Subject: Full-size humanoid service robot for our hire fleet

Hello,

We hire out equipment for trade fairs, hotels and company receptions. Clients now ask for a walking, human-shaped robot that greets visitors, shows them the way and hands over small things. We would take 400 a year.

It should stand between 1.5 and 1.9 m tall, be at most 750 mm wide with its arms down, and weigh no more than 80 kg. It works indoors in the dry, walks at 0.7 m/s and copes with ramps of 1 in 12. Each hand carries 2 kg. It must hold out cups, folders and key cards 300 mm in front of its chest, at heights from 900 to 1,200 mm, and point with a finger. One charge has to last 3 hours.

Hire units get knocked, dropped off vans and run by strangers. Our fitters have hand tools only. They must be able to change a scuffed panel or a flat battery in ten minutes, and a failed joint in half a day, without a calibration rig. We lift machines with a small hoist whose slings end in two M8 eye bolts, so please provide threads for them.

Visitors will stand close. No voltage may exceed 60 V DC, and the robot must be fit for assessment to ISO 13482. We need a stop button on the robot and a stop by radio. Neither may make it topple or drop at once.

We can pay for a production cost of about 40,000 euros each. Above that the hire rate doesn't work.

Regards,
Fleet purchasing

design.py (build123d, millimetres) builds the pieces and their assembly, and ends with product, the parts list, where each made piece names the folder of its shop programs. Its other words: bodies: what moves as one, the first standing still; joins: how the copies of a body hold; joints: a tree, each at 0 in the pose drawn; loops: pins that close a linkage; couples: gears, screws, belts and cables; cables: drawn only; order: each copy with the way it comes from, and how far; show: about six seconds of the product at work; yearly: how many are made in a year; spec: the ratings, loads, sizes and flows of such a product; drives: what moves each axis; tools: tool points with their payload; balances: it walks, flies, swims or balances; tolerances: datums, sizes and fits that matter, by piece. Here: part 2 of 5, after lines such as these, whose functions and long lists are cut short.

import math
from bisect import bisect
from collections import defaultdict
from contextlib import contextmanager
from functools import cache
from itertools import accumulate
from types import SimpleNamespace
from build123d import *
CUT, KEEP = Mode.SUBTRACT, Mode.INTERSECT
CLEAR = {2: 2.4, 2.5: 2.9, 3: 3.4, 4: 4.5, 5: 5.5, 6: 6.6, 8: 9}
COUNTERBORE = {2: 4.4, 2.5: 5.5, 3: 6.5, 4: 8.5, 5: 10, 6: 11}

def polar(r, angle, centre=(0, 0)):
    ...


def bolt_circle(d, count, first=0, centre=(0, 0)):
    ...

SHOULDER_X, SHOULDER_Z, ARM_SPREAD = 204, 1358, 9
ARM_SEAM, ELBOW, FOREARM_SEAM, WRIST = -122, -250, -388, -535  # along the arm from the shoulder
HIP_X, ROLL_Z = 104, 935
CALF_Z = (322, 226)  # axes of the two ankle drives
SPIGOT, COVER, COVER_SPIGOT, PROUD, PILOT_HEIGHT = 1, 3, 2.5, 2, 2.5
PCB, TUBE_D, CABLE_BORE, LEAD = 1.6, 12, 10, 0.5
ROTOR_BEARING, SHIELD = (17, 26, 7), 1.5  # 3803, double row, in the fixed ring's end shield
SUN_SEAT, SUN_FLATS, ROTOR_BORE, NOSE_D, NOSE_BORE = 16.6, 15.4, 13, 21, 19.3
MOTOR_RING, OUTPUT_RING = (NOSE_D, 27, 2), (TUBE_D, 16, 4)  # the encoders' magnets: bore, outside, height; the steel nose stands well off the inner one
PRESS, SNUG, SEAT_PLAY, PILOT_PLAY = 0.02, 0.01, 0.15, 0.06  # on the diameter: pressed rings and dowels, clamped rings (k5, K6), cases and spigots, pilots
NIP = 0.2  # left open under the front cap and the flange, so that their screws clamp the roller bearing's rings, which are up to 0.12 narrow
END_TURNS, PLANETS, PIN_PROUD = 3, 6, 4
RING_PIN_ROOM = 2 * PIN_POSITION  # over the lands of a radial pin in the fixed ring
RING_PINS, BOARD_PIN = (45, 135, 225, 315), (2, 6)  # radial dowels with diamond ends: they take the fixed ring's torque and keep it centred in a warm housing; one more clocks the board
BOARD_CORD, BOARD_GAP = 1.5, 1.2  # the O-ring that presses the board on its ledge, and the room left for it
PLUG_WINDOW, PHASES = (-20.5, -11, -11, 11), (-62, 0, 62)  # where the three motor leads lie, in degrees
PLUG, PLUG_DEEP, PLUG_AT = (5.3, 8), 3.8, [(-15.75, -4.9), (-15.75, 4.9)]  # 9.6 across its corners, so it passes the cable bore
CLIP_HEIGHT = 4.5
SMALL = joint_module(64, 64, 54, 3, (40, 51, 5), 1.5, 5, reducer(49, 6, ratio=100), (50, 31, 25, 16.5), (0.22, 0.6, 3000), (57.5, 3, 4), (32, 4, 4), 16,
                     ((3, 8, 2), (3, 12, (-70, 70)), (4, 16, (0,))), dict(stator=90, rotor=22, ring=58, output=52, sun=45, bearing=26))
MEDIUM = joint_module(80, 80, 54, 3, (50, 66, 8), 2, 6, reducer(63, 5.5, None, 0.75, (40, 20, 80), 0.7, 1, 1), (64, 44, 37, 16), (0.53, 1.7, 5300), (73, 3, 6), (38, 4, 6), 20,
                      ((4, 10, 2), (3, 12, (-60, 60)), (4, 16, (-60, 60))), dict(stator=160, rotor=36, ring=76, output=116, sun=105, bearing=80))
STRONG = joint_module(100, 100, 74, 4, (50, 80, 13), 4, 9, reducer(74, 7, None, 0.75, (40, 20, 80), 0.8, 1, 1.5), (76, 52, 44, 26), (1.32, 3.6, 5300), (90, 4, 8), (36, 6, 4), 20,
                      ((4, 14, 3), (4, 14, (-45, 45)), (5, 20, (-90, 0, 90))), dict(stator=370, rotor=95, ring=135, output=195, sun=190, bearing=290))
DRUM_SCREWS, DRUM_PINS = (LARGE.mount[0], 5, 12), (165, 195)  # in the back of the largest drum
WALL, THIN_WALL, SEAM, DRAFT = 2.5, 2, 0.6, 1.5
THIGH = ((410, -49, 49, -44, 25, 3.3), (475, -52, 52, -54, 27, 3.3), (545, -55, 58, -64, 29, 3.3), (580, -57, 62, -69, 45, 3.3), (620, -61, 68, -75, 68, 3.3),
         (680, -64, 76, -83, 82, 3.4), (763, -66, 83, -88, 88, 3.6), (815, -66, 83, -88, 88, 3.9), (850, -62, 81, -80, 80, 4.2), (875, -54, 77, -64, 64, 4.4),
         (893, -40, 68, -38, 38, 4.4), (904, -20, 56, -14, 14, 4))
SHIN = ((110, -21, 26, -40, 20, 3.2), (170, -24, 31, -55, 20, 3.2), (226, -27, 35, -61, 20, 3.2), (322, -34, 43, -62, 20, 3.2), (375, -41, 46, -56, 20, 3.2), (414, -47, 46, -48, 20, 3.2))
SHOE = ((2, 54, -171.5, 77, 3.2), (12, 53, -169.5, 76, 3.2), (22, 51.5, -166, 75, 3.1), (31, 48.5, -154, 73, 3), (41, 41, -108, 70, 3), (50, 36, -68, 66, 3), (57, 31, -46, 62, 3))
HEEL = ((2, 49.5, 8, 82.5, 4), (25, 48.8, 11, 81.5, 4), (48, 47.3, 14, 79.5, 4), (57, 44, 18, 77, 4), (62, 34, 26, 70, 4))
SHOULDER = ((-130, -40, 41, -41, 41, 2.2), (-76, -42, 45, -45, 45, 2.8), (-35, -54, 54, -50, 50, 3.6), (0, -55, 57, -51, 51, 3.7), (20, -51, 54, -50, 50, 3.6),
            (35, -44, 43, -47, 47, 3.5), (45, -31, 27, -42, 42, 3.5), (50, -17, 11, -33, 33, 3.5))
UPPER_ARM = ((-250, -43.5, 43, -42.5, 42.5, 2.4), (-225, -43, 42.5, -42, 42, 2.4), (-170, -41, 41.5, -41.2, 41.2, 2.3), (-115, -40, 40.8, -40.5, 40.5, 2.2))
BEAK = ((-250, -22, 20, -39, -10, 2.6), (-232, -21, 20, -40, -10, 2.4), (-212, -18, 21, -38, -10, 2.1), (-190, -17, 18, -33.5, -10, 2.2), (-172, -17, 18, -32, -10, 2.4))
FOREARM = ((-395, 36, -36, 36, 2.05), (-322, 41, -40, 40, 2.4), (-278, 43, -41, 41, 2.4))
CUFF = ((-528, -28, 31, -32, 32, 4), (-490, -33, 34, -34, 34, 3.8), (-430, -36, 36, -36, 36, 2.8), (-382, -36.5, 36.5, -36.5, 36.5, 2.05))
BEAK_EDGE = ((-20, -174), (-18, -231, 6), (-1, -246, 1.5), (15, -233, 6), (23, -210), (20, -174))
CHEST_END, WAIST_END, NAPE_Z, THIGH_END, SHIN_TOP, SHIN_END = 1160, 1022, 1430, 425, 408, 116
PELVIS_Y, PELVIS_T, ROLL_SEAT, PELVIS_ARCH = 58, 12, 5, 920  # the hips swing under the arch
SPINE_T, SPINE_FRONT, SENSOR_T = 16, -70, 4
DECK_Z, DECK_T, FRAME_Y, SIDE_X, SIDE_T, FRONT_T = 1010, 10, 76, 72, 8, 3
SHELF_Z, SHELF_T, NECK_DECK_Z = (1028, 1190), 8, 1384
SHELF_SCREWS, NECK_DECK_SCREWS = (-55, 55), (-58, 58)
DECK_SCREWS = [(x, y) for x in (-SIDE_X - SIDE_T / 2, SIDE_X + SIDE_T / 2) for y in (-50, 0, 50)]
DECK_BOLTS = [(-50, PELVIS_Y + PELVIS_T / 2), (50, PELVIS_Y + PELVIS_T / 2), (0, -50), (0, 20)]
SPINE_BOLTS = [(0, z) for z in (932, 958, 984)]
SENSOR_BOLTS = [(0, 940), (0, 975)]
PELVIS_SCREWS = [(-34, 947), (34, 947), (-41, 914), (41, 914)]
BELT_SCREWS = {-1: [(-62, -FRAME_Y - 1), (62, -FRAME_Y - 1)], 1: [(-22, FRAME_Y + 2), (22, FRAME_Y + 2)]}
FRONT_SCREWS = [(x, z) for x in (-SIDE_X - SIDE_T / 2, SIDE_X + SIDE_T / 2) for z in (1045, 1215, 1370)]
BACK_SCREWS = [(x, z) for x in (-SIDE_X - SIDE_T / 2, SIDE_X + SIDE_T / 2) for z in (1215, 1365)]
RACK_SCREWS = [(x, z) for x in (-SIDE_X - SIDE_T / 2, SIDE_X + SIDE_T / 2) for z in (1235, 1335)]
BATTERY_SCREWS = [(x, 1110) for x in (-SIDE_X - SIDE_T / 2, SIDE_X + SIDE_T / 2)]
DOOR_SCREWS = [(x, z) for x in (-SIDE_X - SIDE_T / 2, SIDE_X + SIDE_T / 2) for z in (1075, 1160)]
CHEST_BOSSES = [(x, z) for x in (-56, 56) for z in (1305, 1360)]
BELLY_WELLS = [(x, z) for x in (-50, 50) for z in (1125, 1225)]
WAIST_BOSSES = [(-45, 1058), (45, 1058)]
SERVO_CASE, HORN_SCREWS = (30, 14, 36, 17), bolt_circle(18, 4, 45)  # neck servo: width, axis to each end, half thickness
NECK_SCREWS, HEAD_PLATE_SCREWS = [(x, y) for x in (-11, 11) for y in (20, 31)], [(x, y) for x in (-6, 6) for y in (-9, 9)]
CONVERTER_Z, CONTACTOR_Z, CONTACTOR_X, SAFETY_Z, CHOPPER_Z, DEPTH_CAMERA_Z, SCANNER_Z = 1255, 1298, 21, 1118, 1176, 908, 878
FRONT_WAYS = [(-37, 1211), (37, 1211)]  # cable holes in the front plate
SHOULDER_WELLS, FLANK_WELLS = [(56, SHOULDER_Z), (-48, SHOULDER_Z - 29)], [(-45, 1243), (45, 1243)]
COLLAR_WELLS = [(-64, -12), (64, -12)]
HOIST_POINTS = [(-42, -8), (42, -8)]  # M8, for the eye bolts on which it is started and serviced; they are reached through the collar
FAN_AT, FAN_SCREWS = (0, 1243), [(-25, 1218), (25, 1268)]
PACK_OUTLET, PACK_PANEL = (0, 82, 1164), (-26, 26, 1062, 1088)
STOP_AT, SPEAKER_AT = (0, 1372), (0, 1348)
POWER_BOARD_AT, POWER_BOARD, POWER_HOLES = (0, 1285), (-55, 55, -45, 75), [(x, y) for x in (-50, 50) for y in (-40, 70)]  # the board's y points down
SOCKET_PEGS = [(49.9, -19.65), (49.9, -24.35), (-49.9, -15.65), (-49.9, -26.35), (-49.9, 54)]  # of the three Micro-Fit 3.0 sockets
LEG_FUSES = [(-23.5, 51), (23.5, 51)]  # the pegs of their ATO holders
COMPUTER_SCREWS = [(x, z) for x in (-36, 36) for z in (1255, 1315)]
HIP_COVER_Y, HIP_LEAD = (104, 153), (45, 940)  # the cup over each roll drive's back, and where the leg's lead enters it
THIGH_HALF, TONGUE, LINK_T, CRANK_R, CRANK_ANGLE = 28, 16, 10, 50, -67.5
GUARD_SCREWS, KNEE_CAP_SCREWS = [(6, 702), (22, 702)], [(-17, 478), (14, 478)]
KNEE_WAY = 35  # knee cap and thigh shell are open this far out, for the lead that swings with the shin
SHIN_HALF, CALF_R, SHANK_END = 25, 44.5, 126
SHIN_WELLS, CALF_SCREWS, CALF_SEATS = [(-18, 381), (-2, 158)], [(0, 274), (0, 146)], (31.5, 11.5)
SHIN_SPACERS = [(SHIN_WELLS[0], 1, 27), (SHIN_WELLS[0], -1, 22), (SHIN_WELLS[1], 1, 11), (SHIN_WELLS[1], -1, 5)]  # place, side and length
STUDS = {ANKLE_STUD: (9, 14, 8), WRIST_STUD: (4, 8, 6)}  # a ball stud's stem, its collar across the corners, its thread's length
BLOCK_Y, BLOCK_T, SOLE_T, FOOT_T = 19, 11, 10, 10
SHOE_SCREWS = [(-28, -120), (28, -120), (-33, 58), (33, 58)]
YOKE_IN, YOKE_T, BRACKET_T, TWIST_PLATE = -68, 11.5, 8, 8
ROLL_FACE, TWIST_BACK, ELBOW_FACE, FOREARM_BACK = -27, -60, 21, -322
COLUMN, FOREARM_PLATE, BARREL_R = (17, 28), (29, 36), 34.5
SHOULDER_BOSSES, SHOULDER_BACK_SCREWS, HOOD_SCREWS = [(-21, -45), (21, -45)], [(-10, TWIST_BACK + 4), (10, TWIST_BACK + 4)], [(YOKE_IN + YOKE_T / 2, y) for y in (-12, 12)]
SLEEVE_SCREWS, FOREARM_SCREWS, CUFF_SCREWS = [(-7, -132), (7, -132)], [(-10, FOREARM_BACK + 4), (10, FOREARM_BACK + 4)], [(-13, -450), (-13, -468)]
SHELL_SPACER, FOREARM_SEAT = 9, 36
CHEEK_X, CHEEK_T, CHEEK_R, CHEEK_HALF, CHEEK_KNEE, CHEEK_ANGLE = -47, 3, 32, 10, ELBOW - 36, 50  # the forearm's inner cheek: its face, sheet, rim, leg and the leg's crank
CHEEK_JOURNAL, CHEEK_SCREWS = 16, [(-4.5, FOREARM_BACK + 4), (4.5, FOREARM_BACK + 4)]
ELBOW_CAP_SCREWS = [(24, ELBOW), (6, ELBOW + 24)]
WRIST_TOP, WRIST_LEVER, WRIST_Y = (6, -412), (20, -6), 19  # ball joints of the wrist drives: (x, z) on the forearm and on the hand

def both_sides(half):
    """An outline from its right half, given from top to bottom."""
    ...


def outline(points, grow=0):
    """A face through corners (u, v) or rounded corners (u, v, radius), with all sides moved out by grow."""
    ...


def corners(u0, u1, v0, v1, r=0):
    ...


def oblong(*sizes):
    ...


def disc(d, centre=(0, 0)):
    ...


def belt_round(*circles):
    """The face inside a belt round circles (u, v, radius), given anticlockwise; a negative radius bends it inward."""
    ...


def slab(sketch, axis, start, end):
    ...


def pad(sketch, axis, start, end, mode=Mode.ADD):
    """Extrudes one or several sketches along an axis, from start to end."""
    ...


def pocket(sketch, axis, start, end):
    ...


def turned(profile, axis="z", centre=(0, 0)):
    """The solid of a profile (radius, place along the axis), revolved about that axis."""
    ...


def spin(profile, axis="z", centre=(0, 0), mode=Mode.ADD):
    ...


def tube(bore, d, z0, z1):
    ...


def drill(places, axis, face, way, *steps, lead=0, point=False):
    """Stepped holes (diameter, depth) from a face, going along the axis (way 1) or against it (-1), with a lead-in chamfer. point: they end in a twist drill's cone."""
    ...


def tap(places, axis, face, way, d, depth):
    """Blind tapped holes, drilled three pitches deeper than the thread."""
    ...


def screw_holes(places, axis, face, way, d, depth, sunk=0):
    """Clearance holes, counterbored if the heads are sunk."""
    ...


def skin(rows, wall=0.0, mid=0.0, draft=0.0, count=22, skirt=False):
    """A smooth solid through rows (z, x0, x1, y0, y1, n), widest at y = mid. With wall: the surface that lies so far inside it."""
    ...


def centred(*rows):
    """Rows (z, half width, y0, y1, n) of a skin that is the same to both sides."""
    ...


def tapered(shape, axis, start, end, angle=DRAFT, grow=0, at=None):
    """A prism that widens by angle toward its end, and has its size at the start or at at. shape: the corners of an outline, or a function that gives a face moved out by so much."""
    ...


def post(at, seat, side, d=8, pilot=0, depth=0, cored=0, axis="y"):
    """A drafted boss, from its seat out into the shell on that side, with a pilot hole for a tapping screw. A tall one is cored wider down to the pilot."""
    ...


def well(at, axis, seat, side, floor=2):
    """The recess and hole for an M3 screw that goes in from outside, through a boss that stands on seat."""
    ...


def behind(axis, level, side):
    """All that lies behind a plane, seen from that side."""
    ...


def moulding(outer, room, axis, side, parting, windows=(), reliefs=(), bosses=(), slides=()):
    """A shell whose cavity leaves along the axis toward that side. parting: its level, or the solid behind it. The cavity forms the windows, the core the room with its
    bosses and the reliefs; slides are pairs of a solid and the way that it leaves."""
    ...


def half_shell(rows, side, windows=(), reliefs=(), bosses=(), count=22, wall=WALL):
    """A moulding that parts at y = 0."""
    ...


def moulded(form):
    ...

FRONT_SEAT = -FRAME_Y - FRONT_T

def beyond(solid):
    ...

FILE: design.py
def hip_cover_form():
    """A cup over the roll drive's back, its plugs and their leads. It stands on the screws of the drive's rear cover, so that a fall lands on the housing."""
    (front, back), hip, seat = HIP_COVER_Y, (HIP_X, ROLL_Z), PELVIS_Y + PELVIS_T - ROLL_SEAT + STRONG.length
    rim = lambda by: belt_round((*hip, STRONG.d / 2 + 0.5 + by), (*HIP_LEAD, 8.5 + by))
    cups = [tapered(rim, "y", front - 1 - wall, back - wall, -1, WALL - wall, back) for wall in (0, WALL)]
    outer, room = (cup.fillet(r, cup.edges().group_by(Axis.Y)[-1]) for cup, r in zip(cups, (3, 1)))
    recess = [(0, seat - 1), (CLEAR[4] / 2, seat - 1), (CLEAR[4] / 2, seat + 3), (COUNTERBORE[4] / 2, seat + 3), (COUNTERBORE[4] / 2 + 0.2, back + 1), (0, back + 1)]
    places = around(STRONG.rear, hip)
    return moulding(outer, room, "y", 1, front, [turned(recess, "y", p) for p in places], bosses=[post(p, seat, 1, 12.5) for p in places])


def make_hip_cover():
    return moulded(hip_cover_form())


def knee_cap_form():
    """Covers a cheek of the knee fork and its bearing; an apron reaches in over the fork's front."""
    edge = [(-37.5, 484, 4), (-32, 417, 14), (17, 417, 16), (20, 484, 4)]
    outer, room = (tapered(edge, "x", -wall, 43 - wall, -0.6, -wall, 20) & skin(THIGH, WALL + 0.6 + wall, draft=DRAFT, count=30) for wall in (0, THIN_WALL))
    parting = behind("x", THIGH_HALF, 1) - tapered(corners(-60, -33, 453, 500), "x", 4, 30, 1, at=THIGH_HALF)
    cable_way = [(-9, 490), (-9, 466, 4), (-21, 455, 8), (-21, 400), (30, 400), (30, 466), (6, 466, 4), (6, 490)]
    return moulding(outer, room, "x", 1, parting, [well(p, "x", THIGH_HALF, 1) for p in KNEE_CAP_SCREWS], [tapered(cable_way, "x", KNEE_WAY, THIGH_HALF - 1, 3)],
                    [post(p, THIGH_HALF, 1, 10, axis="x") for p in KNEE_CAP_SCREWS])


def make_knee_cap():
    return moulded(knee_cap_form())


SHIN_SKIN = dict(mid=-30, draft=1, count=16, skirt=True)


def shin_shell_form():
    """It is screwed to four spacers, each under a pad that runs out into the wall."""
    edge = [(-24, 60), (-23, 131, 10), (5, 150, 6), (5, 168, 4), (-18, 200), (-10, 400), (-14, SHIN_TOP + 1), (-14, 460), (60, 460), (60, 60)]
    scoop = [(-70, 430), (-70, SHIN_TOP), (-41.5, SHIN_TOP), (-30, 375, 14), (37, 375, 16), (43, SHIN_TOP), (70, SHIN_TOP), (70, 430)]
    windows = [tapered(points, "y", 0, -80, 1, at=-45) for points in (scoop, corners(-70, 70, 90, SHIN_END))]
    pads, slides = [], []
    for (y, z), side, length in SHIN_SPACERS:
        seat = TONGUE + length
        plan = outline([(side * u, v) for u, v in ((seat, y + 5), (seat, y - 4), (seat - 1, -70), (60, -70), (60, y + 5))])
        pads.append(slab(plan, "z", z - 10, z + 10) & tapered(corners(-60, 60, z - 5, z + 5), "y", y + 5, -70, 1))
        slides.append((well((y, z), "x", side * seat, side), "+X" if side > 0 else "-X"))
    parting = slab(outline(edge), "x", -120, 120) + [slab(disc(2 * CALF_R + 3, (0, z)), "x", -120, 120) for z in CALF_Z]
    return moulding(skin(SHIN, **SHIN_SKIN), skin(SHIN, THIN_WALL, **SHIN_SKIN), "y", -1, parting, windows, bosses=pads, slides=slides)


def make_shin_shell():
    return moulded(shin_shell_form())


def make_shin_cap():
    """The black lining behind the shin shell's scoop."""
    with BuildPart() as cap:
        pad(outline([(-62, 369), (-26, 369), (-26, 405), (-29, 405), (-29, 372), (-62, 372)]), "x", -60, 60)
        add(skin(SHIN, THIN_WALL + 0.1, **SHIN_SKIN), mode=KEEP)
        pocket(oblong(-TONGUE - 0.5, TONGUE + 0.5, -40, 0), "z", 360, 410)
        pocket([oblong(side * (TONGUE + length - 0.8), side * 60, -70, 0) for _, side, length in SHIN_SPACERS[:2]], "z", 360, 410)
    return cap.part


def calf_cover_form():
    upper, lower = CALF_Z
    band = lambda grow, half: slab(belt_round((0, upper, CALF_R + grow), (0, lower, CALF_R + grow), (4, 134, 9 + grow), (0, lower, CALF_R + grow)), "x", -half, half)
    edge = tapered(both_sides([(SHIN_HALF, 348, 8), (SHIN_HALF, 190), (TONGUE, 137, 4)]), "y", 0, 60, 1, at=45)
    seats = list(zip(CALF_SCREWS, CALF_SEATS))
    return moulding(band(3, 30), band(0.6, 31), "y", 1, 10, [well(p, "y", seat, 1) for p, seat in seats], [beyond(edge)], [post(p, seat, 1, 10) for p, seat in seats])


def make_calf_cover():
    return moulded(calf_cover_form())


def shoe_form():
    """It comes down over the foot plate to the sole."""
    outer, room = (skin(centred(*SHOE), wall, -36, count=30) + skin(centred(*HEEL), wall, 45, count=20) for wall in (0, WALL))
    scoop = slab(outline(both_sides([(30, 90), (25, 45, 14)])), "x", -60, 60)
    slots = [tapered(corners(21 * side, 25 * side, -88, -30, 1.9), "z", 34, 62, 3, at=48) for side in (1, -1)]
    windows = [tapered(corners(-27, 27, -34, 54, 6), "z", 35, 70, 3, at=55), scoop, *slots]
    return moulding(outer, room, "z", 1, SOLE_T + SEAM, windows, bosses=[post(p, SOLE_T + FOOT_T, 1, 6, 2.4, 12, axis="z") for p in SHOE_SCREWS[:2]]
                    + [post(p, SOLE_T + FOOT_T, 1, 7.4, 2.4, 17.5, 19, "z") for p in SHOE_SCREWS[2:]])


def make_shoe():
    return moulded(shoe_form())


# ---------------------------------------------------------------- Arm shells

def shoulder_form(side, bosses, holes):
    slots = [slab(outline([(-29, 120), (-29, bottom + 1, 26), (0, bottom), (36.5, bottom + 1, 30), (36.5, 120)]), "x", 0, reach) for reach, bottom in ((-90, -82), (90, -26))]  # the yoke and the hood swing in them
    hem = tapered(corners(-70, 70, -140, ARM_SEAM + SEAM / 2), "y", -side, side * 60, 0.6, at=0)
    return half_shell(SHOULDER, side, [hem, *holes], [slots[0] + slots[1]], bosses, 20, THIN_WALL)


def shoulder_front_form():
    return shoulder_form(-1, [post(p, ROLL_FACE - PROUD - BRACKET_T, -1, 6.5, 2.4, 8.5) for p in SHOULDER_BOSSES], [])


def shoulder_back_form():
    seat = SMALL.d / 2 + 0.5
    return shoulder_form(1, [post(p, seat, 1, 10) for p in SHOULDER_BACK_SCREWS], [well(p, "y", seat, 1) for p in SHOULDER_BACK_SCREWS])


def make_shoulder_front():
    return moulded(shoulder_front_form())


def make_shoulder_back():
    return moulded(shoulder_back_form())


def shoulder_hood_form():
    """Covers the roll drive between the halves of the shoulder shell."""
    seat, side_view = 27, [(-60, 10), (48.5, 10), (22, 47, 30), (-20, 56, 60), (-60, 57.2)]
    outer, room = (slab(outline(side_view, -wall), "y", -40, 50) & tapered(corners(-53, 60, -27, 35), "z", 15 - wall, 60, -1, -wall, seat) for wall in (0, WALL))
    along_top = lambda e: (e.bounding_box().min.Z > 30 or e.center().X > 20) and abs(e.center().Y - 4) > 27 and e.center().Z > 20
    outer, room = (part.fillet(r, part.edges().filter_by(along_top)) for part, r in ((outer, 3), (room, 1.2)))
    flange = tapered(corners(YOKE_IN + 1, -52, -18, 18), "z", seat - 1, seat + 4, -1)
    parting = slab(outline([(-120, seat), (-31, seat), (0, 0), (37, 26), (120, 26), (120, -50), (-120, -50)]), "y", -90, 90) + slab(disc(MEDIUM.d + 3), "y", -90, 90)
    notch = tapered(corners(-50, 0, 26.5, 90), "z", 41.6, 0, 3)  # for the yoke
    return moulding(outer + flange, room, "z", 1, parting + notch, [slab(disc(CLEAR[3], p), "z", seat - 2, seat + 5) for p in HOOD_SCREWS])


def make_shoulder_hood():
    return moulded(shoulder_hood_form())


def elbow_relief(way):
    """The wedge that the other sleeve needs at full bend: above the elbow for way 1, below it for -1."""
    return outline([(0, ELBOW + way * 2), (-60, ELBOW + way * 106), (-60, ELBOW - way * 10), (0, ELBOW - way * 10)])

def upper_sleeve_form():
    top, seat = ARM_SEAM - SEAM / 2, COLUMN[1] + SHELL_SPACER
    outer, room = (skin(UPPER_ARM, wall, count=8) - behind("z", top, -1) for wall in (0, THIN_WALL))
    scoop = slab(outline([(-40, -230), (-37, -175, 24), (35, -175, 26), (40, -230)]), "y", -60, 0) + slab(elbow_relief(1), "x", -60, 60)
    seam = slab(outline([(10.3, -180), (10.7, -180), (11.4, ARM_SEAM), (9.6, ARM_SEAM)]), "y", -60, 0) - skin(UPPER_ARM, 0.4, count=8)
    flat = tapered(corners(seat, 50, -30, 30), "z", SLEEVE_SCREWS[0][1] - 5, ARM_SEAM, 0.6, at=SLEEVE_SCREWS[0][1] + 2)
    return moulding(outer, room, "z", 1, ELBOW + 37, [seam], [scoop], [flat], [(well(p, "x", seat, 1, 1.6), "+X") for p in SLEEVE_SCREWS])


def make_upper_sleeve():
    return moulded(upper_sleeve_form())


def make_elbow_nose():
    """The black shield behind the upper sleeve's scoop. Its beak runs out to a point over the barrel."""
    face = lambda back: outline([(-45, -6 + back), (-24, -21 + back, 4), (-14, -31 + back, 5), (14, -31 + back, 5), (24, -21 + back, 4), (45, -6 + back), (45, 20), (-45, 20)])
    with BuildPart() as nose:
        pad(face(0), "z", ELBOW + 14, -168)
        pocket(face(2.6), "z", ELBOW, -160)
        pad(oblong(-45, 45, -45, -29), "z", -171, -168)
        add(skin(UPPER_ARM, THIN_WALL + 0.1, count=8), mode=KEEP)
        add(skin(BEAK, mid=-24, count=12) & slab(outline(BEAK_EDGE), "y", -50, -29))
        pocket([disc(2 * BARREL_R + 2, (0, ELBOW))], "x", -60, 60)
        pocket(oblong(25, 60, -60, 60), "z", ELBOW, ELBOW + 37)
        pocket([oblong(COLUMN[0] - 0.5, COLUMN[1] + 0.5, -16.5, 60), oblong(COLUMN[1], 60, -11, 60)], "z", ELBOW, -160)
    return nose.part


def elbow_drum_form():
    """The black barrel round the elbow drive, with a journal for the forearm's cheek. Slides form the seams on its front and the cable's window. The screws of the drive's rear cover hold it."""
    journal, end, rim, axis = CHEEK_JOURNAL / 2 - 0.15, CHEEK_X - CHEEK_T - LEAD, COLUMN[0] - SEAM, (0, ELBOW)
    seat, screw_places, bore = ELBOW_FACE - SMALL.length, around(SMALL.rear, axis), SMALL.d / 2 + 0.2
    barrel = lambda less: [(BARREL_R - 0.5 - less, -42, 3), (BARREL_R + 0.2 - less, rim + 1), (0, rim + 1)]
    outer = turned([(0, end + 4), (journal - 2.7, end + 4), (journal - 2.5, end), (journal - LEAD, end), (journal - 0.05, end + LEAD), (journal, -46), (28, -46), *barrel(0)], "x", axis)
    room = turned([(0, -43.5), (27, -43.5, 3), (bore - 0.1, -40, 1.5), (bore + 0.6, rim + 2), (0, rim + 2)], "x", axis)
    lines = [outline([(top, ELBOW + 27), (foot, ELBOW - 27), (foot + 1.2, ELBOW - 27), (top + 1.2, ELBOW + 27)]) for top, foot in ((-21, -21), (13, 5))]
    seams = [slab(line, "y", -70, 0) - turned([(0, -46), (28, -46), *barrel(0.6)], "x", axis) for line in lines]
    slides = [*((seam, "-Y") for seam in seams), (tapered(corners(-41, -32, -9, 9, 3), "z", ELBOW + 25, ELBOW + 70, 1), "+Z")]
    return moulding(outer, room, "x", -1, rim, [well(p, "x", seat, -1) for p in screw_places], bosses=[post(p, seat, -1, 9, axis="x") for p in screw_places], slides=slides)


def make_elbow_drum():
    return moulded(elbow_drum_form())


def make_elbow_cap():
    seat = FOREARM_PLATE[1]
    with BuildPart() as cap:
        spin([(0, 55), (21, 55, 2), (33, 42, 2), (33, seat), (31, seat), (31, 41.2), (20, 53), (0, 53)], "x", (0, ELBOW))
        pad([disc(8.5, p) for p in ELBOW_CAP_SCREWS], "x", seat, 46)
        add([well(p, "x", seat, 1) for p in ELBOW_CAP_SCREWS], mode=CUT)
        pocket(oblong(seat - 1, seat + 7, 12, 22, 2), "z", ELBOW - 40, ELBOW - 18)
    return cap.part


def forearm_sleeve_form():
    outer, room = (skin(centred(*FOREARM), wall, count=8) - behind("z", FOREARM_SEAM + SEAM / 2, 1) for wall in (0, THIN_WALL))
    notches = slab(outline(both_sides([(CHEEK_HALF + 2, -280), (CHEEK_HALF + 1, -298, 3)])), "x", -60, 60)  # for the forearm's cheek
    scoop = slab(outline(both_sides([(37, -280), (31, -342, 12)])), "y", -60, 0) + slab(elbow_relief(-1), "x", -60, 60) + notches
    flat = slab(outline([(FOREARM_SEAT, FOREARM_BACK + 9), (FOREARM_SEAT, FOREARM_BACK), (FOREARM_SEAT - 0.7, -385), (50, -385), (50, FOREARM_BACK + 9)]), "x", -30, 30)
    return moulding(outer, room, "z", -1, ELBOW - 37, [], [scoop], [flat], [(well(p, "y", FOREARM_SEAT, 1), "+Y") for p in FOREARM_SCREWS])


def make_forearm_sleeve():
    return moulded(forearm_sleeve_form())


def make_forearm_shield():
    """The black lining behind the forearm sleeve's scoop."""
    with BuildPart() as shield:
        add(skin(centred(*FOREARM), THIN_WALL + 0.1, count=8) - skin(centred(*FOREARM), THIN_WALL + 1.7, count=8))
        pad(outline(both_sides([(21, -311, 4), (24, -336), (30, -350)])), "y", -60, 0, KEEP)
    return shield.part


WRIST_COVER = ((-25, -408, 7), (-18, -513, 14), (22, -513, 6), (18, -408, 7))


def cuff_form():
    """The front half; that of the other arm, turned round, is the back half. Its screws are reached through the wrist cover."""
    window = [(-7, -412, 3), (-6, -478, 3), (-13, -490, 3), (-15, -522), (-60, -522), (-60, -540), (60, -540), (60, -522), (21, -522), (17, -490), (15, -412, 3)]
    seam = slab(outline(WRIST_COVER, 7) - outline(WRIST_COVER, 6) - oblong(-60, 60, -540, -495), "y", -60, 0) - skin(CUFF, 0.5, draft=DRAFT, count=12)
    ends = [tapered(window, "y", 1, -60, 0.6, at=-30), tapered(corners(-60, 60, FOREARM_SEAM - SEAM / 2, -370), "y", 1, -60, 0.6, at=0)]
    return half_shell(CUFF, -1, [*ends, seam, *(well(p, "y", -7, -1) for p in CUFF_SCREWS)], [], [post(p, -7, -1, 9.5) for p in CUFF_SCREWS], 12, THIN_WALL)


def make_cuff():
    return moulded(cuff_form())


def make_wrist_cover():
    window = lambda grow: oblong(WRIST_TOP[0] - 8 - grow, WRIST_TOP[0] + 5 + grow, -428 - grow, -416 + grow, 3 + grow)
    with BuildPart() as cover:
        add(skin(CUFF, -3, draft=DRAFT, count=12) - skin(CUFF, -0.1, draft=DRAFT, count=12))
        pad(outline(WRIST_COVER), "y", -60, 0, KEEP)
        add(slab(window(2), "y", -60, 0) - skin(CUFF, -2.2, draft=DRAFT, count=12), mode=CUT)
        pocket(window(0), "y", -60, 0)
        pocket([disc(8, p) for p in CUFF_SCREWS], "y", -60, 0)
    return cover.part


# ---------------------------------------------------------------- Joint modules

def circle_of(pattern, first=None):
    d, _, count = pattern
    return bolt_circle(d, count, 180 / count if first is None else first)


def pair(height, half=22):
    return [(-half, height), (half, height)]


def pin_places(circle, angles, turn=0, centre=(0, 0)):
    return [polar(circle / 2, turn + a, centre) for a in angles]


def case_pins(m, turn=0, centre=(0, 0), end="mount"):
    return pin_places(getattr(m, end)[0], m.case_pin[2], turn, centre)


def output_pins(m, turn=0, centre=(0, 0)):
    return pin_places(m.output[0], m.output_pin[2], turn, centre)


def dowel_holes(places, axis, face, way, d, depth=PIN_PROUD + 1, fit=PRESS, point=False):
    """Reamed holes that slip over dowels, or (fit = -PRESS) grip them."""
    drill(places, axis, face, way, (d + fit, depth), point=point)


def radial_pins(m):
    """Diameter, angle, height and inner end of each dowel that goes in through the housing's wall."""
    d, _, depth = m.ring_pin
    return [*((d, a, m.ring_pin_z, m.gear.d / 2 - depth) for a in RING_PINS), (BOARD_PIN[0], 180, m.board_z + 1.2, m.stator[0] / 2 + 0.2)]


def radial_holes(pins, fit):
    add([Rot(0, 0, a) * slab(disc(d + fit, (0, z)), "x", r - 0.2, 90) for d, a, z, r in pins], mode=CUT)


def make_housing(m):
    front, rear, board_top = -m.cap - NIP, COVER - m.length, m.board_z + PCB
    seat, ring, stator, board = (m.bearing[1] - SNUG) / 2, (m.gear.d + 1.5 * PRESS) / 2, m.stator[0] / 2 + 0.025, m.board_d / 2 + 0.1
    web = min(ring, stator) - 1.5
    outside = [(m.d / 2 - LEAD, front), (m.d / 2, front - LEAD)]
    if m.nested:
        for z in range(-8, -19, -5):  # cooling ribs
            outside += [(m.d / 2, z), (m.d / 2 - 2, z), (m.d / 2 - 2, z - 2), (m.d / 2, z - 2)]
    if m.drum_end:
        outside += [(m.d / 2, m.drum_end + LEAD), (m.d / 2 - LEAD, m.drum_end), (m.rear_d / 2, m.drum_end)]
    outside += [(m.rear_d / 2, rear + LEAD), (m.rear_d / 2 - LEAD, rear)]
    inside = [(board + 0.3, rear), (board, rear + 0.3), (board, board_top), (stator + 0.3, board_top), (stator, board_top + 0.3), (stator, m.stack_top), (web, m.stack_top), (web, m.gear_end),
              (ring, m.gear_end), (ring, m.bearing_end - 0.3), (ring + 0.3, m.bearing_end), (seat, m.bearing_end), (seat, front - LEAD), (seat + LEAD, front)]
    pin, long, _ = m.case_pin
    with BuildPart() as housing:
        spin(outside + inside)
        radial_holes(radial_pins(m), -PRESS)
        tap(circle_of(m.mount), "z", front, -1, m.mount[1], 2 * m.mount[1] + 2.5)
        tap(circle_of(m.rear), "z", rear, 1, m.rear[1], 2 * m.rear[1] + 2.5)
        dowel_holes(case_pins(m), "z", front, -1, pin, long - PIN_PROUD + front + 1, -PRESS, point=True)
        if m.nested:
            tap(circle_of(DRUM_SCREWS, 0), "z", m.drum_end, 1, DRUM_SCREWS[1], 2 * DRUM_SCREWS[1] + 2.5)
            dowel_holes(pin_places(DRUM_SCREWS[0], DRUM_PINS), "z", m.drum_end, 1, pin, 7, -PRESS, point=True)
        elif m.d < STRONG.d:
            dowel_holes(case_pins(m, end="rear"), "z", rear, 1, pin, long - PIN_PROUD - COVER + 1, -PRESS, point=True)
    return housing.part


def make_front_cap(m):
    seal, spigot = m.seal[1] / 2, (m.bearing[1] - SEAT_PLAY) / 2
    with BuildPart() as cap:
        spin([(seal + 0.3, 0), (m.d / 2 - LEAD, 0), (m.d / 2, -LEAD), (m.d / 2, -m.cap), (spigot, -m.cap), (spigot, m.bearing_top + 0.3), (spigot - 0.3, m.bearing_top), (seal, m.bearing_top), (seal, -0.3)])
        drill(circle_of(m.mount), "z", 0, -1, (CLEAR[m.mount[1]], m.cap), lead=2.35 * m.nested)
        drill(case_pins(m), "z", 0, -1, (m.case_pin[0] + 0.2, m.cap))
    return cap.part


def make_output_flange(m):
    """It and the gear's output member enter the roller bearing from either side, which centres both."""
    pilot, rim, seat, top = (m.pilot - PILOT_PLAY) / 2, m.seal[0] / 2, (m.bearing[0] + SNUG) / 2, PROUD + PILOT_HEIGHT
    bore, socket, floor = CABLE_BORE / 2, TUBE_D / 2 + 0.025, m.cage_top + 0.5 if m.nested else m.seat_end
    dish = [(collar_bore(m) + 0.5, m.seat_end), (collar_bore(m) + 0.5, floor)] * m.nested
    with BuildPart() as flange:
        spin([(bore + LEAD, top), (pilot - LEAD, top), (pilot, top - LEAD), (pilot, PROUD), (rim - LEAD, PROUD), (rim, PROUD - LEAD), (rim, m.bearing_top), (seat, m.bearing_top),
              (seat, m.seat_end + 0.3), (seat - 0.3, m.seat_end), *dish, (socket + 0.3, floor), (socket, floor + 0.3), (socket, m.tube_top), (bore, m.tube_top), (bore, top - LEAD)])
        screw_holes(circle_of(m.output), "z", PROUD, -1, m.output[1], PROUD - m.seat_end)
        dowel_holes(output_pins(m), "z", PROUD, -1, m.output_pin[0], PROUD - m.seat_end, -PRESS)
    return flange.part


def tube_length(m):
    return round(m.tube_top - m.encoder_z)


def make_cable_tube(m):
    """It runs from the flange back through the rotor, guides the cable and carries the output encoder's ring. Its ferritic steel is that ring's yoke."""
    with BuildPart() as guide:
        spin(tube(CABLE_BORE, TUBE_D, -tube_length(m), 0))
    return guide.part


def make_rotor_shaft(m):
    sun, seat, hub, nose, bore = (SUN_SEAT + PRESS) / 2, (ROTOR_BEARING[0] + SNUG) / 2, m.stator[2] / 2 - 0.02, NOSE_D / 2 - 0.02, ROTOR_BORE / 2
    back, end, shoulder, floor = m.stack_end + 1, m.encoder_z + 0.3, m.encoder_z + MOTOR_RING[2], m.encoder_z + OUTPUT_RING[2] + 0.5
    with BuildPart() as shaft:
        spin([(bore + 0.3, m.mesh_top), (sun - 0.3, m.mesh_top), (sun, m.mesh_top - 0.3), (sun, m.wall_top - 1), (seat, m.wall_top - 1.5), (seat, m.wall_end), (10, m.wall_end),
              (10, back + 5), (hub, back + 5), (hub, back + 0.3), (hub - 0.3, back), (nose + 0.4, back), (nose + 0.4, shoulder), (nose, shoulder), (nose, end + 0.3), (nose - 0.3, end),
              (NOSE_BORE / 2, end), (NOSE_BORE / 2, floor), (bore, floor), (bore, m.mesh_top - 0.3)])
        pocket([oblong(side * SUN_FLATS / 2, side * SUN_SEAT, -8, 8) for side in (1, -1)], "z", m.wall_top - 1, m.mesh_top)  # the flats drive the sun wheel
    return shaft.part


def make_rear_cover(m):
    """It seats on the housing; its spigot presses the driver board through an O-ring."""
    back, spigot, end = -m.length, m.board_d / 2 + 0.1 - SEAT_PLAY / 2, m.board_z - BOARD_GAP
    with BuildPart() as cover:
        spin([(CABLE_BORE / 2 + 1, back), (m.rear_d / 2 - LEAD, back), (m.rear_d / 2, back + LEAD), (m.rear_d / 2, back + COVER), (spigot, back + COVER), (spigot, end - 0.3), (spigot - 0.3, end),
              (spigot - 1.6, end), (spigot - 1.6, back + COVER - 1), (CABLE_BORE / 2 + 1, back + COVER - 1)])
        pocket(oblong(*PLUG_WINDOW, 3), "z", back, back + COVER)
        screw_holes(circle_of(m.rear), "z", back, 1, m.rear[1], COVER)
        if m.d < STRONG.d:
            drill(case_pins(m, end="rear"), "z", back, 1, (m.case_pin[0] + 0.2, COVER))
    return cover.part


def board_cord_bore(m):
    return round(m.board_d - 2 * BOARD_CORD)


def make_board_cord(m):
    with BuildPart() as cord:
        Torus((board_cord_bore(m) + BOARD_CORD) / 2, BOARD_CORD / 2)
    return cord.part


def board_notch(m):
    half = BOARD_PIN[0] / 2 + 0.03
    return -m.board_d / 2 - 1, -m.stator[0] / 2, -half, half


def make_driver_board(m):
    with BuildPart() as board:
        pad(disc(m.board_d), "z", 0, PCB)
        pocket([disc(CABLE_BORE), oblong(*board_notch(m), 0.5)], "z", 0, PCB)
    return board.part


def make_ring(bore, d, z0, z1):
    """Bearing rings, encoder rings and bushes."""
    with BuildPart() as ring:
        spin(tube(bore, d, z0, z1))
        chamfer(ring.edges().filter_by(GeomType.CIRCLE), 0.2)
    return ring.part


def make_stator(m):
    bore, outer = m.stator[1] / 2 + 0.5, m.stator[0] / 2
    with BuildPart() as stator:
        spin([(bore, m.motor_end), (outer - 2, m.motor_end), (outer - 2, m.stack_end), (outer, m.stack_end), (outer, m.stack_top), (outer - 2.5, m.stack_top), (outer - 2.5, m.motor_top), (bore, m.motor_top)])
    return stator.part


def make_magnet_ring(m):
    """The lip of its yoke stops on the rotor's disc."""
    outer, bore = m.stator[1] / 2, m.stator[2] / 2
    with BuildPart() as ring:
        spin([(bore - 1.2, m.stack_end), (outer, m.stack_end), (outer, m.stack_top), (bore, m.stack_top), (bore, m.stack_end + 1), (bore - 1.2, m.stack_end + 1)])
    return ring.part


def make_inner_ring(bore, d, width):
    return make_ring(bore, bore + (d - bore) * 0.32, 0, width)


def make_outer_ring(bore, d, width):
    return make_ring(bore + (d - bore) * 0.32 + 0.1, d, 0, width)


def make_seal(m):
    with BuildPart() as seal:
        inner, outer = m.seal[0] / 2, m.seal[1] / 2 + 0.04
        spin([(inner + 0.6, 0), (outer, 0), (outer, -m.cap), (outer - 1, -m.cap), (outer - 1, -1), (inner + 1, -1), (inner + 0.7, 0.4 - m.cap), (inner - 0.1, 0.6 - m.cap)])
    return seal.part


def pitch_radii(m):
    """Of sun, planet and fixed ring; of wave generator, flexspline and circular spline."""
    return [z * m.gear.module / 2 for z in m.gear.teeth] if m.gear.teeth else (20.8, 21.4, 21.6)


def collar_bore(m):
    """The radius round the two toothed rings, where they lie inside the roller bearing."""
    return pitch_radii(m)[2] + 5


def make_ring_gear(m):
    """The fixed ring or circular spline, with its end shield. It slips into its seat and is turned until the dowels find their holes."""
    teeth, outer, back, hub = pitch_radii(m)[2], m.gear.d / 2, m.wall_top - SHIELD, (ROTOR_BEARING[1] - PRESS) / 2
    rim_top = m.thread_end - 1
    if m.nested:
        outside = [(collar_bore(m), m.mesh_top), (collar_bore(m), m.wall_top), (outer - 4.5, m.wall_top), (outer - 4.5, rim_top), (outer, rim_top), (outer, m.gear_end + 0.3), (outer - 0.3, m.gear_end),
                   (outer - 4.5, m.gear_end), (outer - 4.5, back)]
    else:
        outside = [(outer, m.mesh_top), (outer, back + 0.3), (outer - 0.3, back)]
    with BuildPart() as gear:
        spin([(teeth, m.mesh_top), *outside, (hub + 1.8, back), (hub + 1.8, m.wall_end), (hub + LEAD, m.wall_end), (hub, m.wall_end + LEAD), (hub, m.wall_top - 1), (hub - 1.2, m.wall_top - 1),
              (hub - 1.2, m.wall_top), (teeth, m.wall_top)])
        radial_holes(radial_pins(m)[:-1], PRESS)
    return gear.part


def make_gear_output(m):
    """The output ring or flexspline. Its shoulder clamps the roller bearing's inner ring; the link's screws end in its plate or collar."""
    (wave, planet, ring), gear = pitch_radii(m), m.gear
    seat, shoulder, end = (m.bearing[0] + SNUG) / 2, m.seal[0] / 2, m.mesh_top + 0.3
    profile = [(seat - 0.3, m.gear_top), (seat, m.gear_top - 0.3), (seat, m.bearing_end), (shoulder, m.bearing_end)]
    if gear.teeth:
        teeth, cage, row_top = ring - gear.fewer * gear.module / 2, ring - planet / 3, end + gear.face
    if m.nested:
        profile += [(shoulder, m.thread_end), (collar_bore(m) + 0.5, m.thread_end), (collar_bore(m) + 0.5, end), (teeth, end), (teeth, row_top), (collar_bore(m), row_top), (collar_bore(m), m.gear_top)]
    else:
        if gear.teeth:
            rim, relief = min(gear.d / 2 - 0.75, teeth + 4), m.bearing_end - 0.5
            profile += [(shoulder, relief), (rim, relief), (rim, end), (teeth, end), (teeth, row_top + 0.1), (cage, row_top + 0.1), (cage, m.thread_end - 0.2), (shoulder - 2, m.thread_end - 0.2),
                        (shoulder - 2, m.thread_end)]
        else:
            profile += [(shoulder, m.thread_end), (planet, m.thread_end - 1), (planet, m.wall_top + 0.5), (wave + 0.1, m.wall_top + 0.5), (wave + 0.1, m.thread_end - 1), (wave - 1, m.thread_end)]
        profile += [(ROTOR_BORE / 2, m.thread_end), (ROTOR_BORE / 2, m.gear_top)]
    with BuildPart() as member:
        spin(profile)
        drill(circle_of(m.output), "z", m.gear_top, -1, (m.output[1], m.gear_top - m.thread_end))
        dowel_holes(output_pins(m), "z", m.gear_top, -1, m.output_pin[0], m.gear_top - m.thread_end, -PRESS)
    return member.part


def make_gear_input(m):
    (sun, planet, _), gear = pitch_radii(m), m.gear
    row_end = m.mesh_top - gear.face
    with BuildPart() as wheels:
        spin([(SUN_SEAT / 2, m.wall_top - 1), (9.8, m.wall_top - 1), (9.8, row_end), (sun, row_end), (sun, m.mesh_top), (SUN_SEAT / 2, m.mesh_top)])
        pad([oblong(side * (SUN_FLATS + PRESS) / 2, side * 9, -4, 4) for side in (1, -1)], "z", m.wall_top - 1, m.mesh_top)
        if gear.teeth:
            axles, rim = bolt_circle(2 * (sun + planet), PLANETS), 2 * (sun + planet) + planet - 1
            spin(tube(19, rim, m.wall_top + 0.3, m.wall_top + 0.3 + gear.cheek))
            spin(tube(2 * sun + planet, rim, m.cage_top - gear.cheek, m.cage_top))
            pad([disc(planet - 2, p) for p in axles], "z", m.wall_top + 0.3, m.cage_top)
            pad([disc(2 * planet - 0.2, p) for p in axles], "z", row_end, m.mesh_top)
            pad([disc(2 * planet - gear.fewer * gear.module - 0.2, p) for p in axles], "z", m.mesh_top, m.mesh_top + 0.3 + gear.face)
    return wheels.part


def make_grommet():
    """For the hole in the 2 mm middle of a rear cover, whose outer face is at z = 0."""
    bore = CABLE_BORE / 2
    with BuildPart() as grommet:
        spin([(bore + 0.8, -1), (bore + 2.5, -1), (bore + 2.5, 0), (bore + 1, 0), (bore + 1, 2), (bore + 1.5, 2), (bore + 0.8, 3.2), (bore, 3.2), (bore, -0.2)])
    return grommet.part


def plug_nose(grow=0):
    """Two cut corners key it."""
    x, y = (size / 2 for size in PLUG)
    return outline([(-x, -y), (x - 1.5, -y), (x, 1.5 - y), (x, y - 1.5), (x - 1.5, y), (-x, y)], grow)


def make_cable_clip():
    """Origin on its adhesive foot; the lead runs along x."""
    with BuildPart() as clip:
        pad(oblong(-6, 6, -5, 5, 1), "z", 0, 1)
        spin(tube(6.8, 8.4, -2, 2), "x", (0, CLIP_HEIGHT))
    return clip.part


def make_bus_socket():
    """Two keyed sockets side by side: bus in and bus out."""
    x0, x1, y0, y1 = PLUG_WINDOW
    with BuildPart() as socket:
        pad(oblong(x0 + 1, x1 - 1, y0 + 0.8, y1 - 0.8, 2.5), "z", 0, -COVER - COVER_SPIGOT)
        pocket([Pos(*p) * plug_nose(-0.01) for p in PLUG_AT], "z", -1, -6)
    return socket.part


def make_bus_plug(angled):
    """Origin in the socket's mouth. The angled one lies flat on the cover, and is rounded to go through a joint lengthwise."""
    x, y = (size / 2 for size in PLUG)
    with BuildPart() as plug:
        pad(plug_nose(), "z", PLUG_DEEP, 0 if angled else -PLUG_DEEP)
        if angled:
            pad(oblong(-x - 2, x, -y, y), "z", 0, -PLUG_DEEP)
            pad(disc(CABLE_BORE - 0.4), "x", -x - 2, x, KEEP)
    return plug.part


# ---------------------------------------------------------------- Standard parts

HEADS = {"Cap screw": {2: (3.8, 2), 2.5: (4.5, 2.5), 3: (5.5, 3), 4: (7, 4), 5: (8.5, 5), 6: (10, 6)}, "Button screw": {3: (5.7, 1.65), 4: (7.6, 2.2), 5: (9.5, 2.75)},
         "Flat screw": {3: (6.72, 1.86), 4: (8.96, 2.48), 6: (13.4, 3.7)}, "Tapping screw": {2.9: (5.5, 2.4), 3.5: (6.6, 2.9)}}
LENGTHS = (6, 8, 10, 12, 14, 16, 18, 20, 22, 25, 30, 35, 40)
STANDARDS = {"Cap screw": "ISO4762 M", "Button screw": "ISO7380 M", "Flat screw": "ISO10642 M", "Tapping screw": "TAPPING "}


def make_screw(kind, d, length):
    (across_head, high), r = HEADS[kind][d], d / 2
    rim, top = across_head / 2, 0 if kind == "Flat screw" else high
    head = {"Cap screw": [(r, 0), (rim, 0), (rim, 0.9 * high), (0.9 * rim, high)], "Button screw": [(r, 0), (rim, 0), (rim, 0.15 * high), (0.85 * rim, 0.5 * high), (0.45 * rim, high)],
            "Flat screw": [(r, -high), (rim, 0)], "Tapping screw": [(r, 0), (rim, 0), (rim, 0.55 * high), (0.65 * rim, high)]}[kind]
    tip = [(0.2 * r, -length), (r, 0.8 * d - length)] if kind == "Tapping screw" else [(0.77 * r, -length), (r, 0.12 * d - length)]
    with BuildPart() as screw:
        spin([(0, -length), *tip, *head, (0, top)])
        pocket(outline(bolt_circle(d * (0.95 if kind == "Cap screw" else 0.75), 6)), "z", top - 0.55 * high, top)
    return screw.part


def diamond_ended(d, length, nose, under):
    """A pin whose nose is ground under size, and relieved to two lands along y."""
    r = (d - under) / 2
    with BuildPart() as diamond:
        spin([(0, 0), (0.4 * d, 0), (r, 0.1 * d), (r, nose), (d / 2, nose), (d / 2, length - 0.1 * d), (0.4 * d, length), (0, length)])
        pocket(disc(2 * d) - outline([(0.4 * d, 0), (0, 0.8 * d), (-0.4 * d, 0), (0, -0.8 * d)]), "z", 0, nose)
    return diamond.part


def make_diamond_pin(m):
    """Pressed into the flange. Its end slides into the gear's output member and bears only on two lands, which stand the way the torque acts."""
    d, length, _ = m.output_pin
    return diamond_ended(d, length, length - PROUD - PIN_PROUD + m.seat_end, PRESS + SNUG)


def make_ring_pin(m):
    """Pressed through the housing's wall by a keyed punch. Its lands take the fixed ring's torque; along the module's axis it leaves the ring to its shoulder."""
    d, length, depth = m.ring_pin
    return diamond_ended(d, length, depth + 0.2, RING_PIN_ROOM - PRESS)


def make_dowel(d, length):
    with BuildPart() as dowel:
        spin([(0, 0), (0.4 * d, 0), (d / 2, 0.1 * d), (d / 2, length - 0.1 * d), (0.4 * d, length), (0, length)])
    return dowel.part


def make_hinge_pin(d, length):
    with BuildPart() as pin:
        spin([(0, 0), (0.4 * d, 0), (d / 2, 0.1 * d), (d / 2, length - 3), (d / 2 + 0.03, length - 2.8), (d / 2 + 0.03, length), (0, length)])
    return pin.part


def make_nut(d, flats, high):
    with BuildPart() as nut:
        pad(outline(bolt_circle(flats / math.cos(math.pi / 6), 6)), "z", 0, high)
        pocket(disc(d), "z", 0, high)
    return nut.part


def make_rod_eye(d, capped=False):
    """The eye of a ball joint: ball centre at the origin, tapped shank along x. capped: a round cap closes it and keeps its grease in, and its mouth is recessed for a wide swing."""
    with BuildPart() as eye:
        pad(disc((3.4 if capped else 3) * d), "z", -7 * d / 16, 7 * d / 16)
        spin([(0, 1.2 * d), (0.4 * d, 1.2 * d), (0.75 * d, 2.2 * d), (0.75 * d, 3.75 * d), (d / 2, 3.75 * d), (d / 2, 2.1 * d), (0, 2.1 * d)], "x")
        if capped:
            spin([(0, 0), (1.55 * d, 0), (1.5 * d, -1.2 * d, 2), (0, -1.2 * d)])
            pocket(disc(2.75 * d), "z", 0.35 * d, d)
        Sphere(d + 0.02, mode=CUT)
    return eye.part


def make_ball_stud(d, neck):
    """Its ball, with a stem, a hexagon collar that is tightened on its seat, and a stud along z."""
    stem, collar, thread = STUDS[d]
    taper = [(stem / 2, 1.4 * d), (0.4 * collar, neck - 2)] if neck - 2 > 1.4 * d else [(stem / 2, neck - 2)]
    with BuildPart() as stud:
        Sphere(d)
        spin([(0, 0), (stem / 2, 0), *taper, (0, neck - 2)])
        pad(outline(bolt_circle(collar, 6)), "z", neck - 2, neck)
        pad(disc(d), "z", neck, neck + thread)
    return stud.part


# ---------------------------------------------------------------- Pelvis and torso frame

def pilot_bore(m, centre, axis, face, way, depth):
    """The H7 bore that takes an output flange's pilot and lets its cable through."""
    drill([centre], axis, face, way, (m.pilot, depth), lead=LEAD)


def around(pattern, centre, first=None):
    return [(centre[0] + u, centre[1] + v) for u, v in circle_of(pattern, first)]


def make_pelvis_plate():
    back, hips = PELVIS_Y + PELVIS_T, pair(ROLL_Z, HIP_X)
    half = [(30, PELVIS_ARCH - 16, -16), (HIP_X, ROLL_Z, 52), (66, DECK_Z - 8, 8)]
    with BuildPart() as plate:
        pad(belt_round(*half, *((-x, z, r) for x, z, r in half[::-1])), "y", PELVIS_Y, back)
        drill(hips, "y", back, -1, (STRONG.d + SEAT_PLAY, ROLL_SEAT), (68, PELVIS_T), lead=LEAD)
        screw_holes([p for hip in hips for p in around(STRONG.mount, hip)], "y", PELVIS_Y, 1, 4, PELVIS_T)
        dowel_holes([(side * x, z) for x, z in case_pins(STRONG, centre=hips[1]) for side in (1, -1)], "y", PELVIS_Y, 1, STRONG.case_pin[0], PELVIS_T)
        screw_holes(SPINE_BOLTS, "y", back, -1, 6, PELVIS_T, sunk=6.4)
        drill(pair(975, 30), "y", back, -1, (20, PELVIS_T))
        tap(DECK_BOLTS[:2], "z", DECK_Z, -1, 6, 14)
    return plate.part


def make_pelvis_spine():
    with BuildPart() as spine:
        pad(oblong(SPINE_FRONT, PELVIS_Y, PELVIS_ARCH, DECK_Z), "x", -SPINE_T / 2, SPINE_T / 2)
        pocket(oblong(-46, 34, PELVIS_ARCH + 16, 984, 12), "x", -SPINE_T / 2, SPINE_T / 2)
        tap(SPINE_BOLTS, "y", PELVIS_Y, -1, 6, 14)
        tap(DECK_BOLTS[2:], "z", DECK_Z, -1, 6, 14)
        tap(SENSOR_BOLTS, "y", SPINE_FRONT, 1, 5, 12)
    return spine.part


def make_sensor_plate():
    with BuildPart() as plate:
        pad(outline(both_sides([(45, 984, 6), (45, 908, 5), (30, 899, 6), (30, 868, 6)])), "y", SPINE_FRONT - SENSOR_T, SPINE_FRONT)
        screw_holes(SENSOR_BOLTS, "y", SPINE_FRONT, -1, 5, SENSOR_T)
        screw_holes(pair(DEPTH_CAMERA_Z) + pair(SCANNER_Z), "y", SPINE_FRONT, -1, 3, SENSOR_T)
        drill(PELVIS_SCREWS, "y", SPINE_FRONT, -1, (3, SENSOR_T))
        drill([(20, 930)], "y", SPINE_FRONT, -1, (12, SENSOR_T))
    return plate.part

def make_waist_deck():
    top, half = DECK_Z + DECK_T, SIDE_X + SIDE_T + 2
    with BuildPart() as deck:
        pad(oblong(-half, half, -FRAME_Y - 8, FRAME_Y + 8, 20), "z", DECK_Z, top)
        pocket([oblong(22 * side, 58 * side, -50, 44, 10) for side in (1, -1)], "z", DECK_Z, top)
        screw_holes(DECK_BOLTS, "z", top, -1, 6, DECK_T)
        screw_holes(DECK_SCREWS, "z", top, -1, 4, DECK_T)
        drill(BELT_SCREWS[-1] + BELT_SCREWS[1], "z", top, -1, (3, DECK_T))
        drill([(0, -28), (0, 0)], "z", top, -1, (3, DECK_T))
    return deck.part


def make_side_plate():
    """Drawn about its own middle plane, as it serves on both sides."""
    foot, face, centre = DECK_Z + DECK_T, SIDE_T / 2, (0, SHOULDER_Z)
    edge = lambda screws: sorted({(0, z) for _, z in screws})
    with BuildPart() as plate:
        pad(outline([(-FRAME_Y, foot), (FRAME_Y, foot), (FRAME_Y, 1402, 8), (-FRAME_Y, 1402, 8)]), "x", -face, face)
        pocket([oblong(-50, 50, 1052, 1174, 14), disc(54, FAN_AT), disc(48, centre), disc(22, (-45, 1292)), disc(22, (45, 1292))], "x", -face, face)
        screw_holes(around(MEDIUM.rear, centre), "x", face, -1, 3, SIDE_T)
        dowel_holes(case_pins(MEDIUM, 0, centre, "rear"), "x", face, -1, MEDIUM.case_pin[0], SIDE_T)
        screw_holes([(y, z + SHELF_T / 2) for y in SHELF_SCREWS for z in SHELF_Z] + [(y, NECK_DECK_Z + SHELF_T / 2) for y in NECK_DECK_SCREWS], "x", face, -1, 4, SIDE_T)
        drill(SHOULDER_WELLS + FLANK_WELLS + FAN_SCREWS, "x", face, -1, (3, SIDE_T))
        tap(edge(FRONT_SCREWS), "y", -FRAME_Y, 1, 4, 11)
        tap(edge(BACK_SCREWS + RACK_SCREWS + BATTERY_SCREWS + DOOR_SCREWS), "y", FRAME_Y, -1, 3, 9)
        tap([(0, y) for _, y in DECK_SCREWS[:3]], "z", foot, 1, 4, 10)
    return plate.part


def make_shelf():
    with BuildPart() as shelf:
        pad(oblong(-SIDE_X, SIDE_X, -68, 68), "z", 0, SHELF_T)
        pocket([oblong(36 * side, 54 * side, -42, 42, 8) for side in (1, -1)] + [oblong(-24, 24, 18, 54, 8)], "z", 0, SHELF_T)
        screw_holes(pair(-20), "z", 0, 1, 3, SHELF_T)
        for side in (1, -1):
            tap([(y, SHELF_T / 2) for y in SHELF_SCREWS], "x", side * SIDE_X, -side, 4, 10)
    return shelf.part


def make_neck_deck():
    top = NECK_DECK_Z + SHELF_T
    with BuildPart() as deck:
        pad(oblong(-SIDE_X, SIDE_X, -68, 68), "z", NECK_DECK_Z, top)
        pocket([disc(28), oblong(-40, 40, -56, -30, 10), *(disc(20, (x, y)) for x in (-1, 1) for x, y in ((36 * x, 30), ((SIDE_X + 3) * x, 0)))], "z", NECK_DECK_Z, top)
        screw_holes(NECK_SCREWS, "z", top, -1, 3, SHELF_T)
        drill(COLLAR_WELLS, "z", top, -1, (3, SHELF_T))
        drill(HOIST_POINTS, "z", top, -1, (8, SHELF_T))
        for side in (1, -1):
            tap([(y, NECK_DECK_Z + SHELF_T / 2) for y in NECK_DECK_SCREWS], "x", side * SIDE_X, -side, 4, 10)
    return deck.part


def contactor_screws(side):
    return [(side * CONTACTOR_X + x, z) for x, z in pair(CONTACTOR_Z, 14)]


def make_front_plate():
    half = SIDE_X + SIDE_T + 2
    with BuildPart() as plate:
        pad(oblong(-half, half, 1034, 1380, 8), "y", FRONT_SEAT, -FRAME_Y)
        pocket([oblong(-34, 34, 1046, 1088, 12), disc(30, SPEAKER_AT), *(disc(15, p) for p in FRONT_WAYS)], "y", FRONT_SEAT, -FRAME_Y)
        screw_holes(FRONT_SCREWS, "y", FRONT_SEAT, 1, 4, FRONT_T)
        drill(BELLY_WELLS, "y", FRONT_SEAT, 1, (3, FRONT_T))
        screw_holes(CHEST_BOSSES + WAIST_BOSSES + [p for z in (CONVERTER_Z, SAFETY_Z, CHOPPER_Z, SPEAKER_AT[1]) for p in pair(z)], "y", FRONT_SEAT, 1, 3, FRONT_T)
        screw_holes(contactor_screws(-1) + contactor_screws(1), "y", FRONT_SEAT, 1, 3, FRONT_T)
    return plate.part


def board_posts():
    return [(POWER_BOARD_AT[0] + x, POWER_BOARD_AT[1] - y) for x, y in POWER_HOLES]


def make_rack():
    half = SIDE_X + SIDE_T + 2
    with BuildPart() as rack:
        pad(outline(both_sides([(half, 1343, 6), (half, 1227, 6), (58, 1227, 4), (58, 1208, 6)])), "y", FRAME_Y, FRAME_Y + FRONT_T)
        pocket([oblong(58 * side, 72 * side, 1246, 1315, 5) for side in (1, -1)], "y", FRAME_Y, FRAME_Y + FRONT_T)
        screw_holes(RACK_SCREWS + COMPUTER_SCREWS, "y", FRAME_Y, 1, 3, FRONT_T)
        drill(board_posts(), "y", FRAME_Y, 1, (3, FRONT_T))
    return rack.part


def make_power_board():
    with BuildPart() as board:
        pad(oblong(*POWER_BOARD), "z", 0, PCB)
        drill(POWER_HOLES, "z", 0, 1, (3.2, PCB))
        drill(SOCKET_PEGS, "z", 0, 1, (3, PCB))
        drill(LEG_FUSES, "z", 0, 1, (2.4, PCB))
    return board.part


def spacer_thread(length):
    return min(6, length - 1.5)


def make_spacer(length, stud=6):
    with BuildPart() as spacer:
        pad(outline(bolt_circle(6.3, 6)), "z", 0, length)
        pad(disc(3), "z", -stud, 0)
        drill([(0, 0)], "z", length, -1, (3, spacer_thread(length)))
    return spacer.part


def make_unit(width, high, deep, screws):
    """A bought box that stands on z = 0, with two or four tapped holes in its base."""
    with BuildPart() as unit:
        pad(oblong(-width / 2, width / 2, -high / 2, high / 2, 3), "z", 0, deep)
        drill(screws, "z", 0, 1, (3, 6))
    return unit.part


def make_computer(width, high, deep, screws):
    with BuildPart() as computer:
        add(make_unit(width, high, deep, screws))
        pocket([oblong(-width, width, y, y + 4) for y in range(-high // 2 + 6, high // 2 - 8, 8)], "z", 0.65 * deep, deep)
    return computer.part


def make_depth_camera():
    with BuildPart() as camera:
        add(make_unit(60, 17, 28, pair(0)))
        drill([(x, 0) for x in (-20, -6, 20)], "z", 28, -1, (9, 1))
    return camera.part


def make_inertial_unit():
    with BuildPart() as unit:
        pad(oblong(-12, 12, -10, 10, 2), "z", 0, 7)
        pad(oblong(-5, 5, -19, 19, 4), "z", 0, 2)
        screw_holes([(0, -14), (0, 14)], "z", 0, 1, 3, 2)
    return unit.part


def make_battery():
    floor = SHELF_Z[0] + SHELF_T
    with BuildPart() as battery:
        pad(oblong(-70, 70, floor, floor + 150, 5), "y", -72, 90)
        pad(oblong(-81, 81, 1100, 1120, 4), "y", FRAME_Y, FRAME_Y + 3)
        pocket(oblong(-40, 40, 1130, 1155, 10), "y", 72, 90)
        screw_holes(BATTERY_SCREWS, "y", FRAME_Y, 1, 3, 3)
        pocket(oblong(-24, 24, PACK_OUTLET[2], floor + 150), "y", 72, 90)  # finger room round the plug
        pad(oblong(*PACK_PANEL, 5), "y", 90, 98)
        pad(disc(14, (-12, sum(PACK_PANEL[2:]) / 2)), "y", 98, 100)  # power button
        pocket(disc(12, (12, sum(PACK_PANEL[2:]) / 2)), "y", 88, 98)  # charging socket
    return battery.part


def make_fan():
    with BuildPart() as fan:
        pad(oblong(-30, 30, -30, 30, 4), "z", 0, 15)
        pocket(disc(56), "z", 0, 15)
        pad(disc(24), "z", 0, 14)
        pad([outline([polar(10, a - 8), polar(29, a - 2), polar(29, a + 2), polar(10, a + 8)]) for a in (45, 135, 225, 315)], "z", 0, 2)
        pad([outline([polar(11, a), polar(27, a + 12), polar(27, a + 40), polar(11, a + 26)]) for a in range(0, 360, 60)], "z", 6, 8)
        screw_holes(bolt_circle(50 * math.sqrt(2), 4, 45), "z", 0, 1, 3, 15)
    return fan.part


def make_light_bar():
    with BuildPart() as bar:
        pad(oblong(-22, 22, -4, 4), "z", 0, 1.2)
        pad([oblong(x - 2.5, x + 2.5, -2.5, 2.5) for x in (-15, 0, 15)], "z", 1.2, 2.8)
    return bar.part


def make_camera():
    with BuildPart() as camera:
        spin([(0, 0), (7, 0), (7, 17), (5.5, 17), (3, 18.5, 5), (0, 18.5)])
    return camera.part


def make_stop_button():
    with BuildPart() as button:
        spin([(0, -28), (7, -28), (7, -12), (8, -12), (8, 0), (11, 0), (11, 5), (6, 5), (6, 9), (15, 9), (15, 16, 5), (0, 16)])
    return button.part


# ---------------------------------------------------------------- Neck and head frame

def servo_end_holes():
    return [(y, x) for x, y in HEAD_PLATE_SCREWS]


def make_neck_servo():
    width, near, far, half = SERVO_CASE
    with BuildPart() as case:
        pad(outline([(-width / 2, -near, 12), (width / 2, -near, 12), (width / 2, far, 2), (-width / 2, far, 2)]), "z", -half, half)
        pocket(disc(10.1), "z", -half, half)
        drill(NECK_SCREWS, "z", -half, 1, (3, 6))
        drill(servo_end_holes(), "y", far, -1, (3, 6))
    return case.part


def make_servo_horn():
    half = SERVO_CASE[3]
    with BuildPart() as horn:
        spin([(0, -half - 4), (12, -half - 4), (12, -half - 0.2), (5, -half - 0.2), (5, half + 0.2), (12, half + 0.2), (12, half + 4), (0, half + 4)])
        for side in (1, -1):
            drill(HORN_SCREWS, "z", side * (half + 4), -side, (3, 3.8))
    return horn.part


NECK_Z = NECK_DECK_Z + SHELF_T + 2 * SERVO_CASE[3] + 4
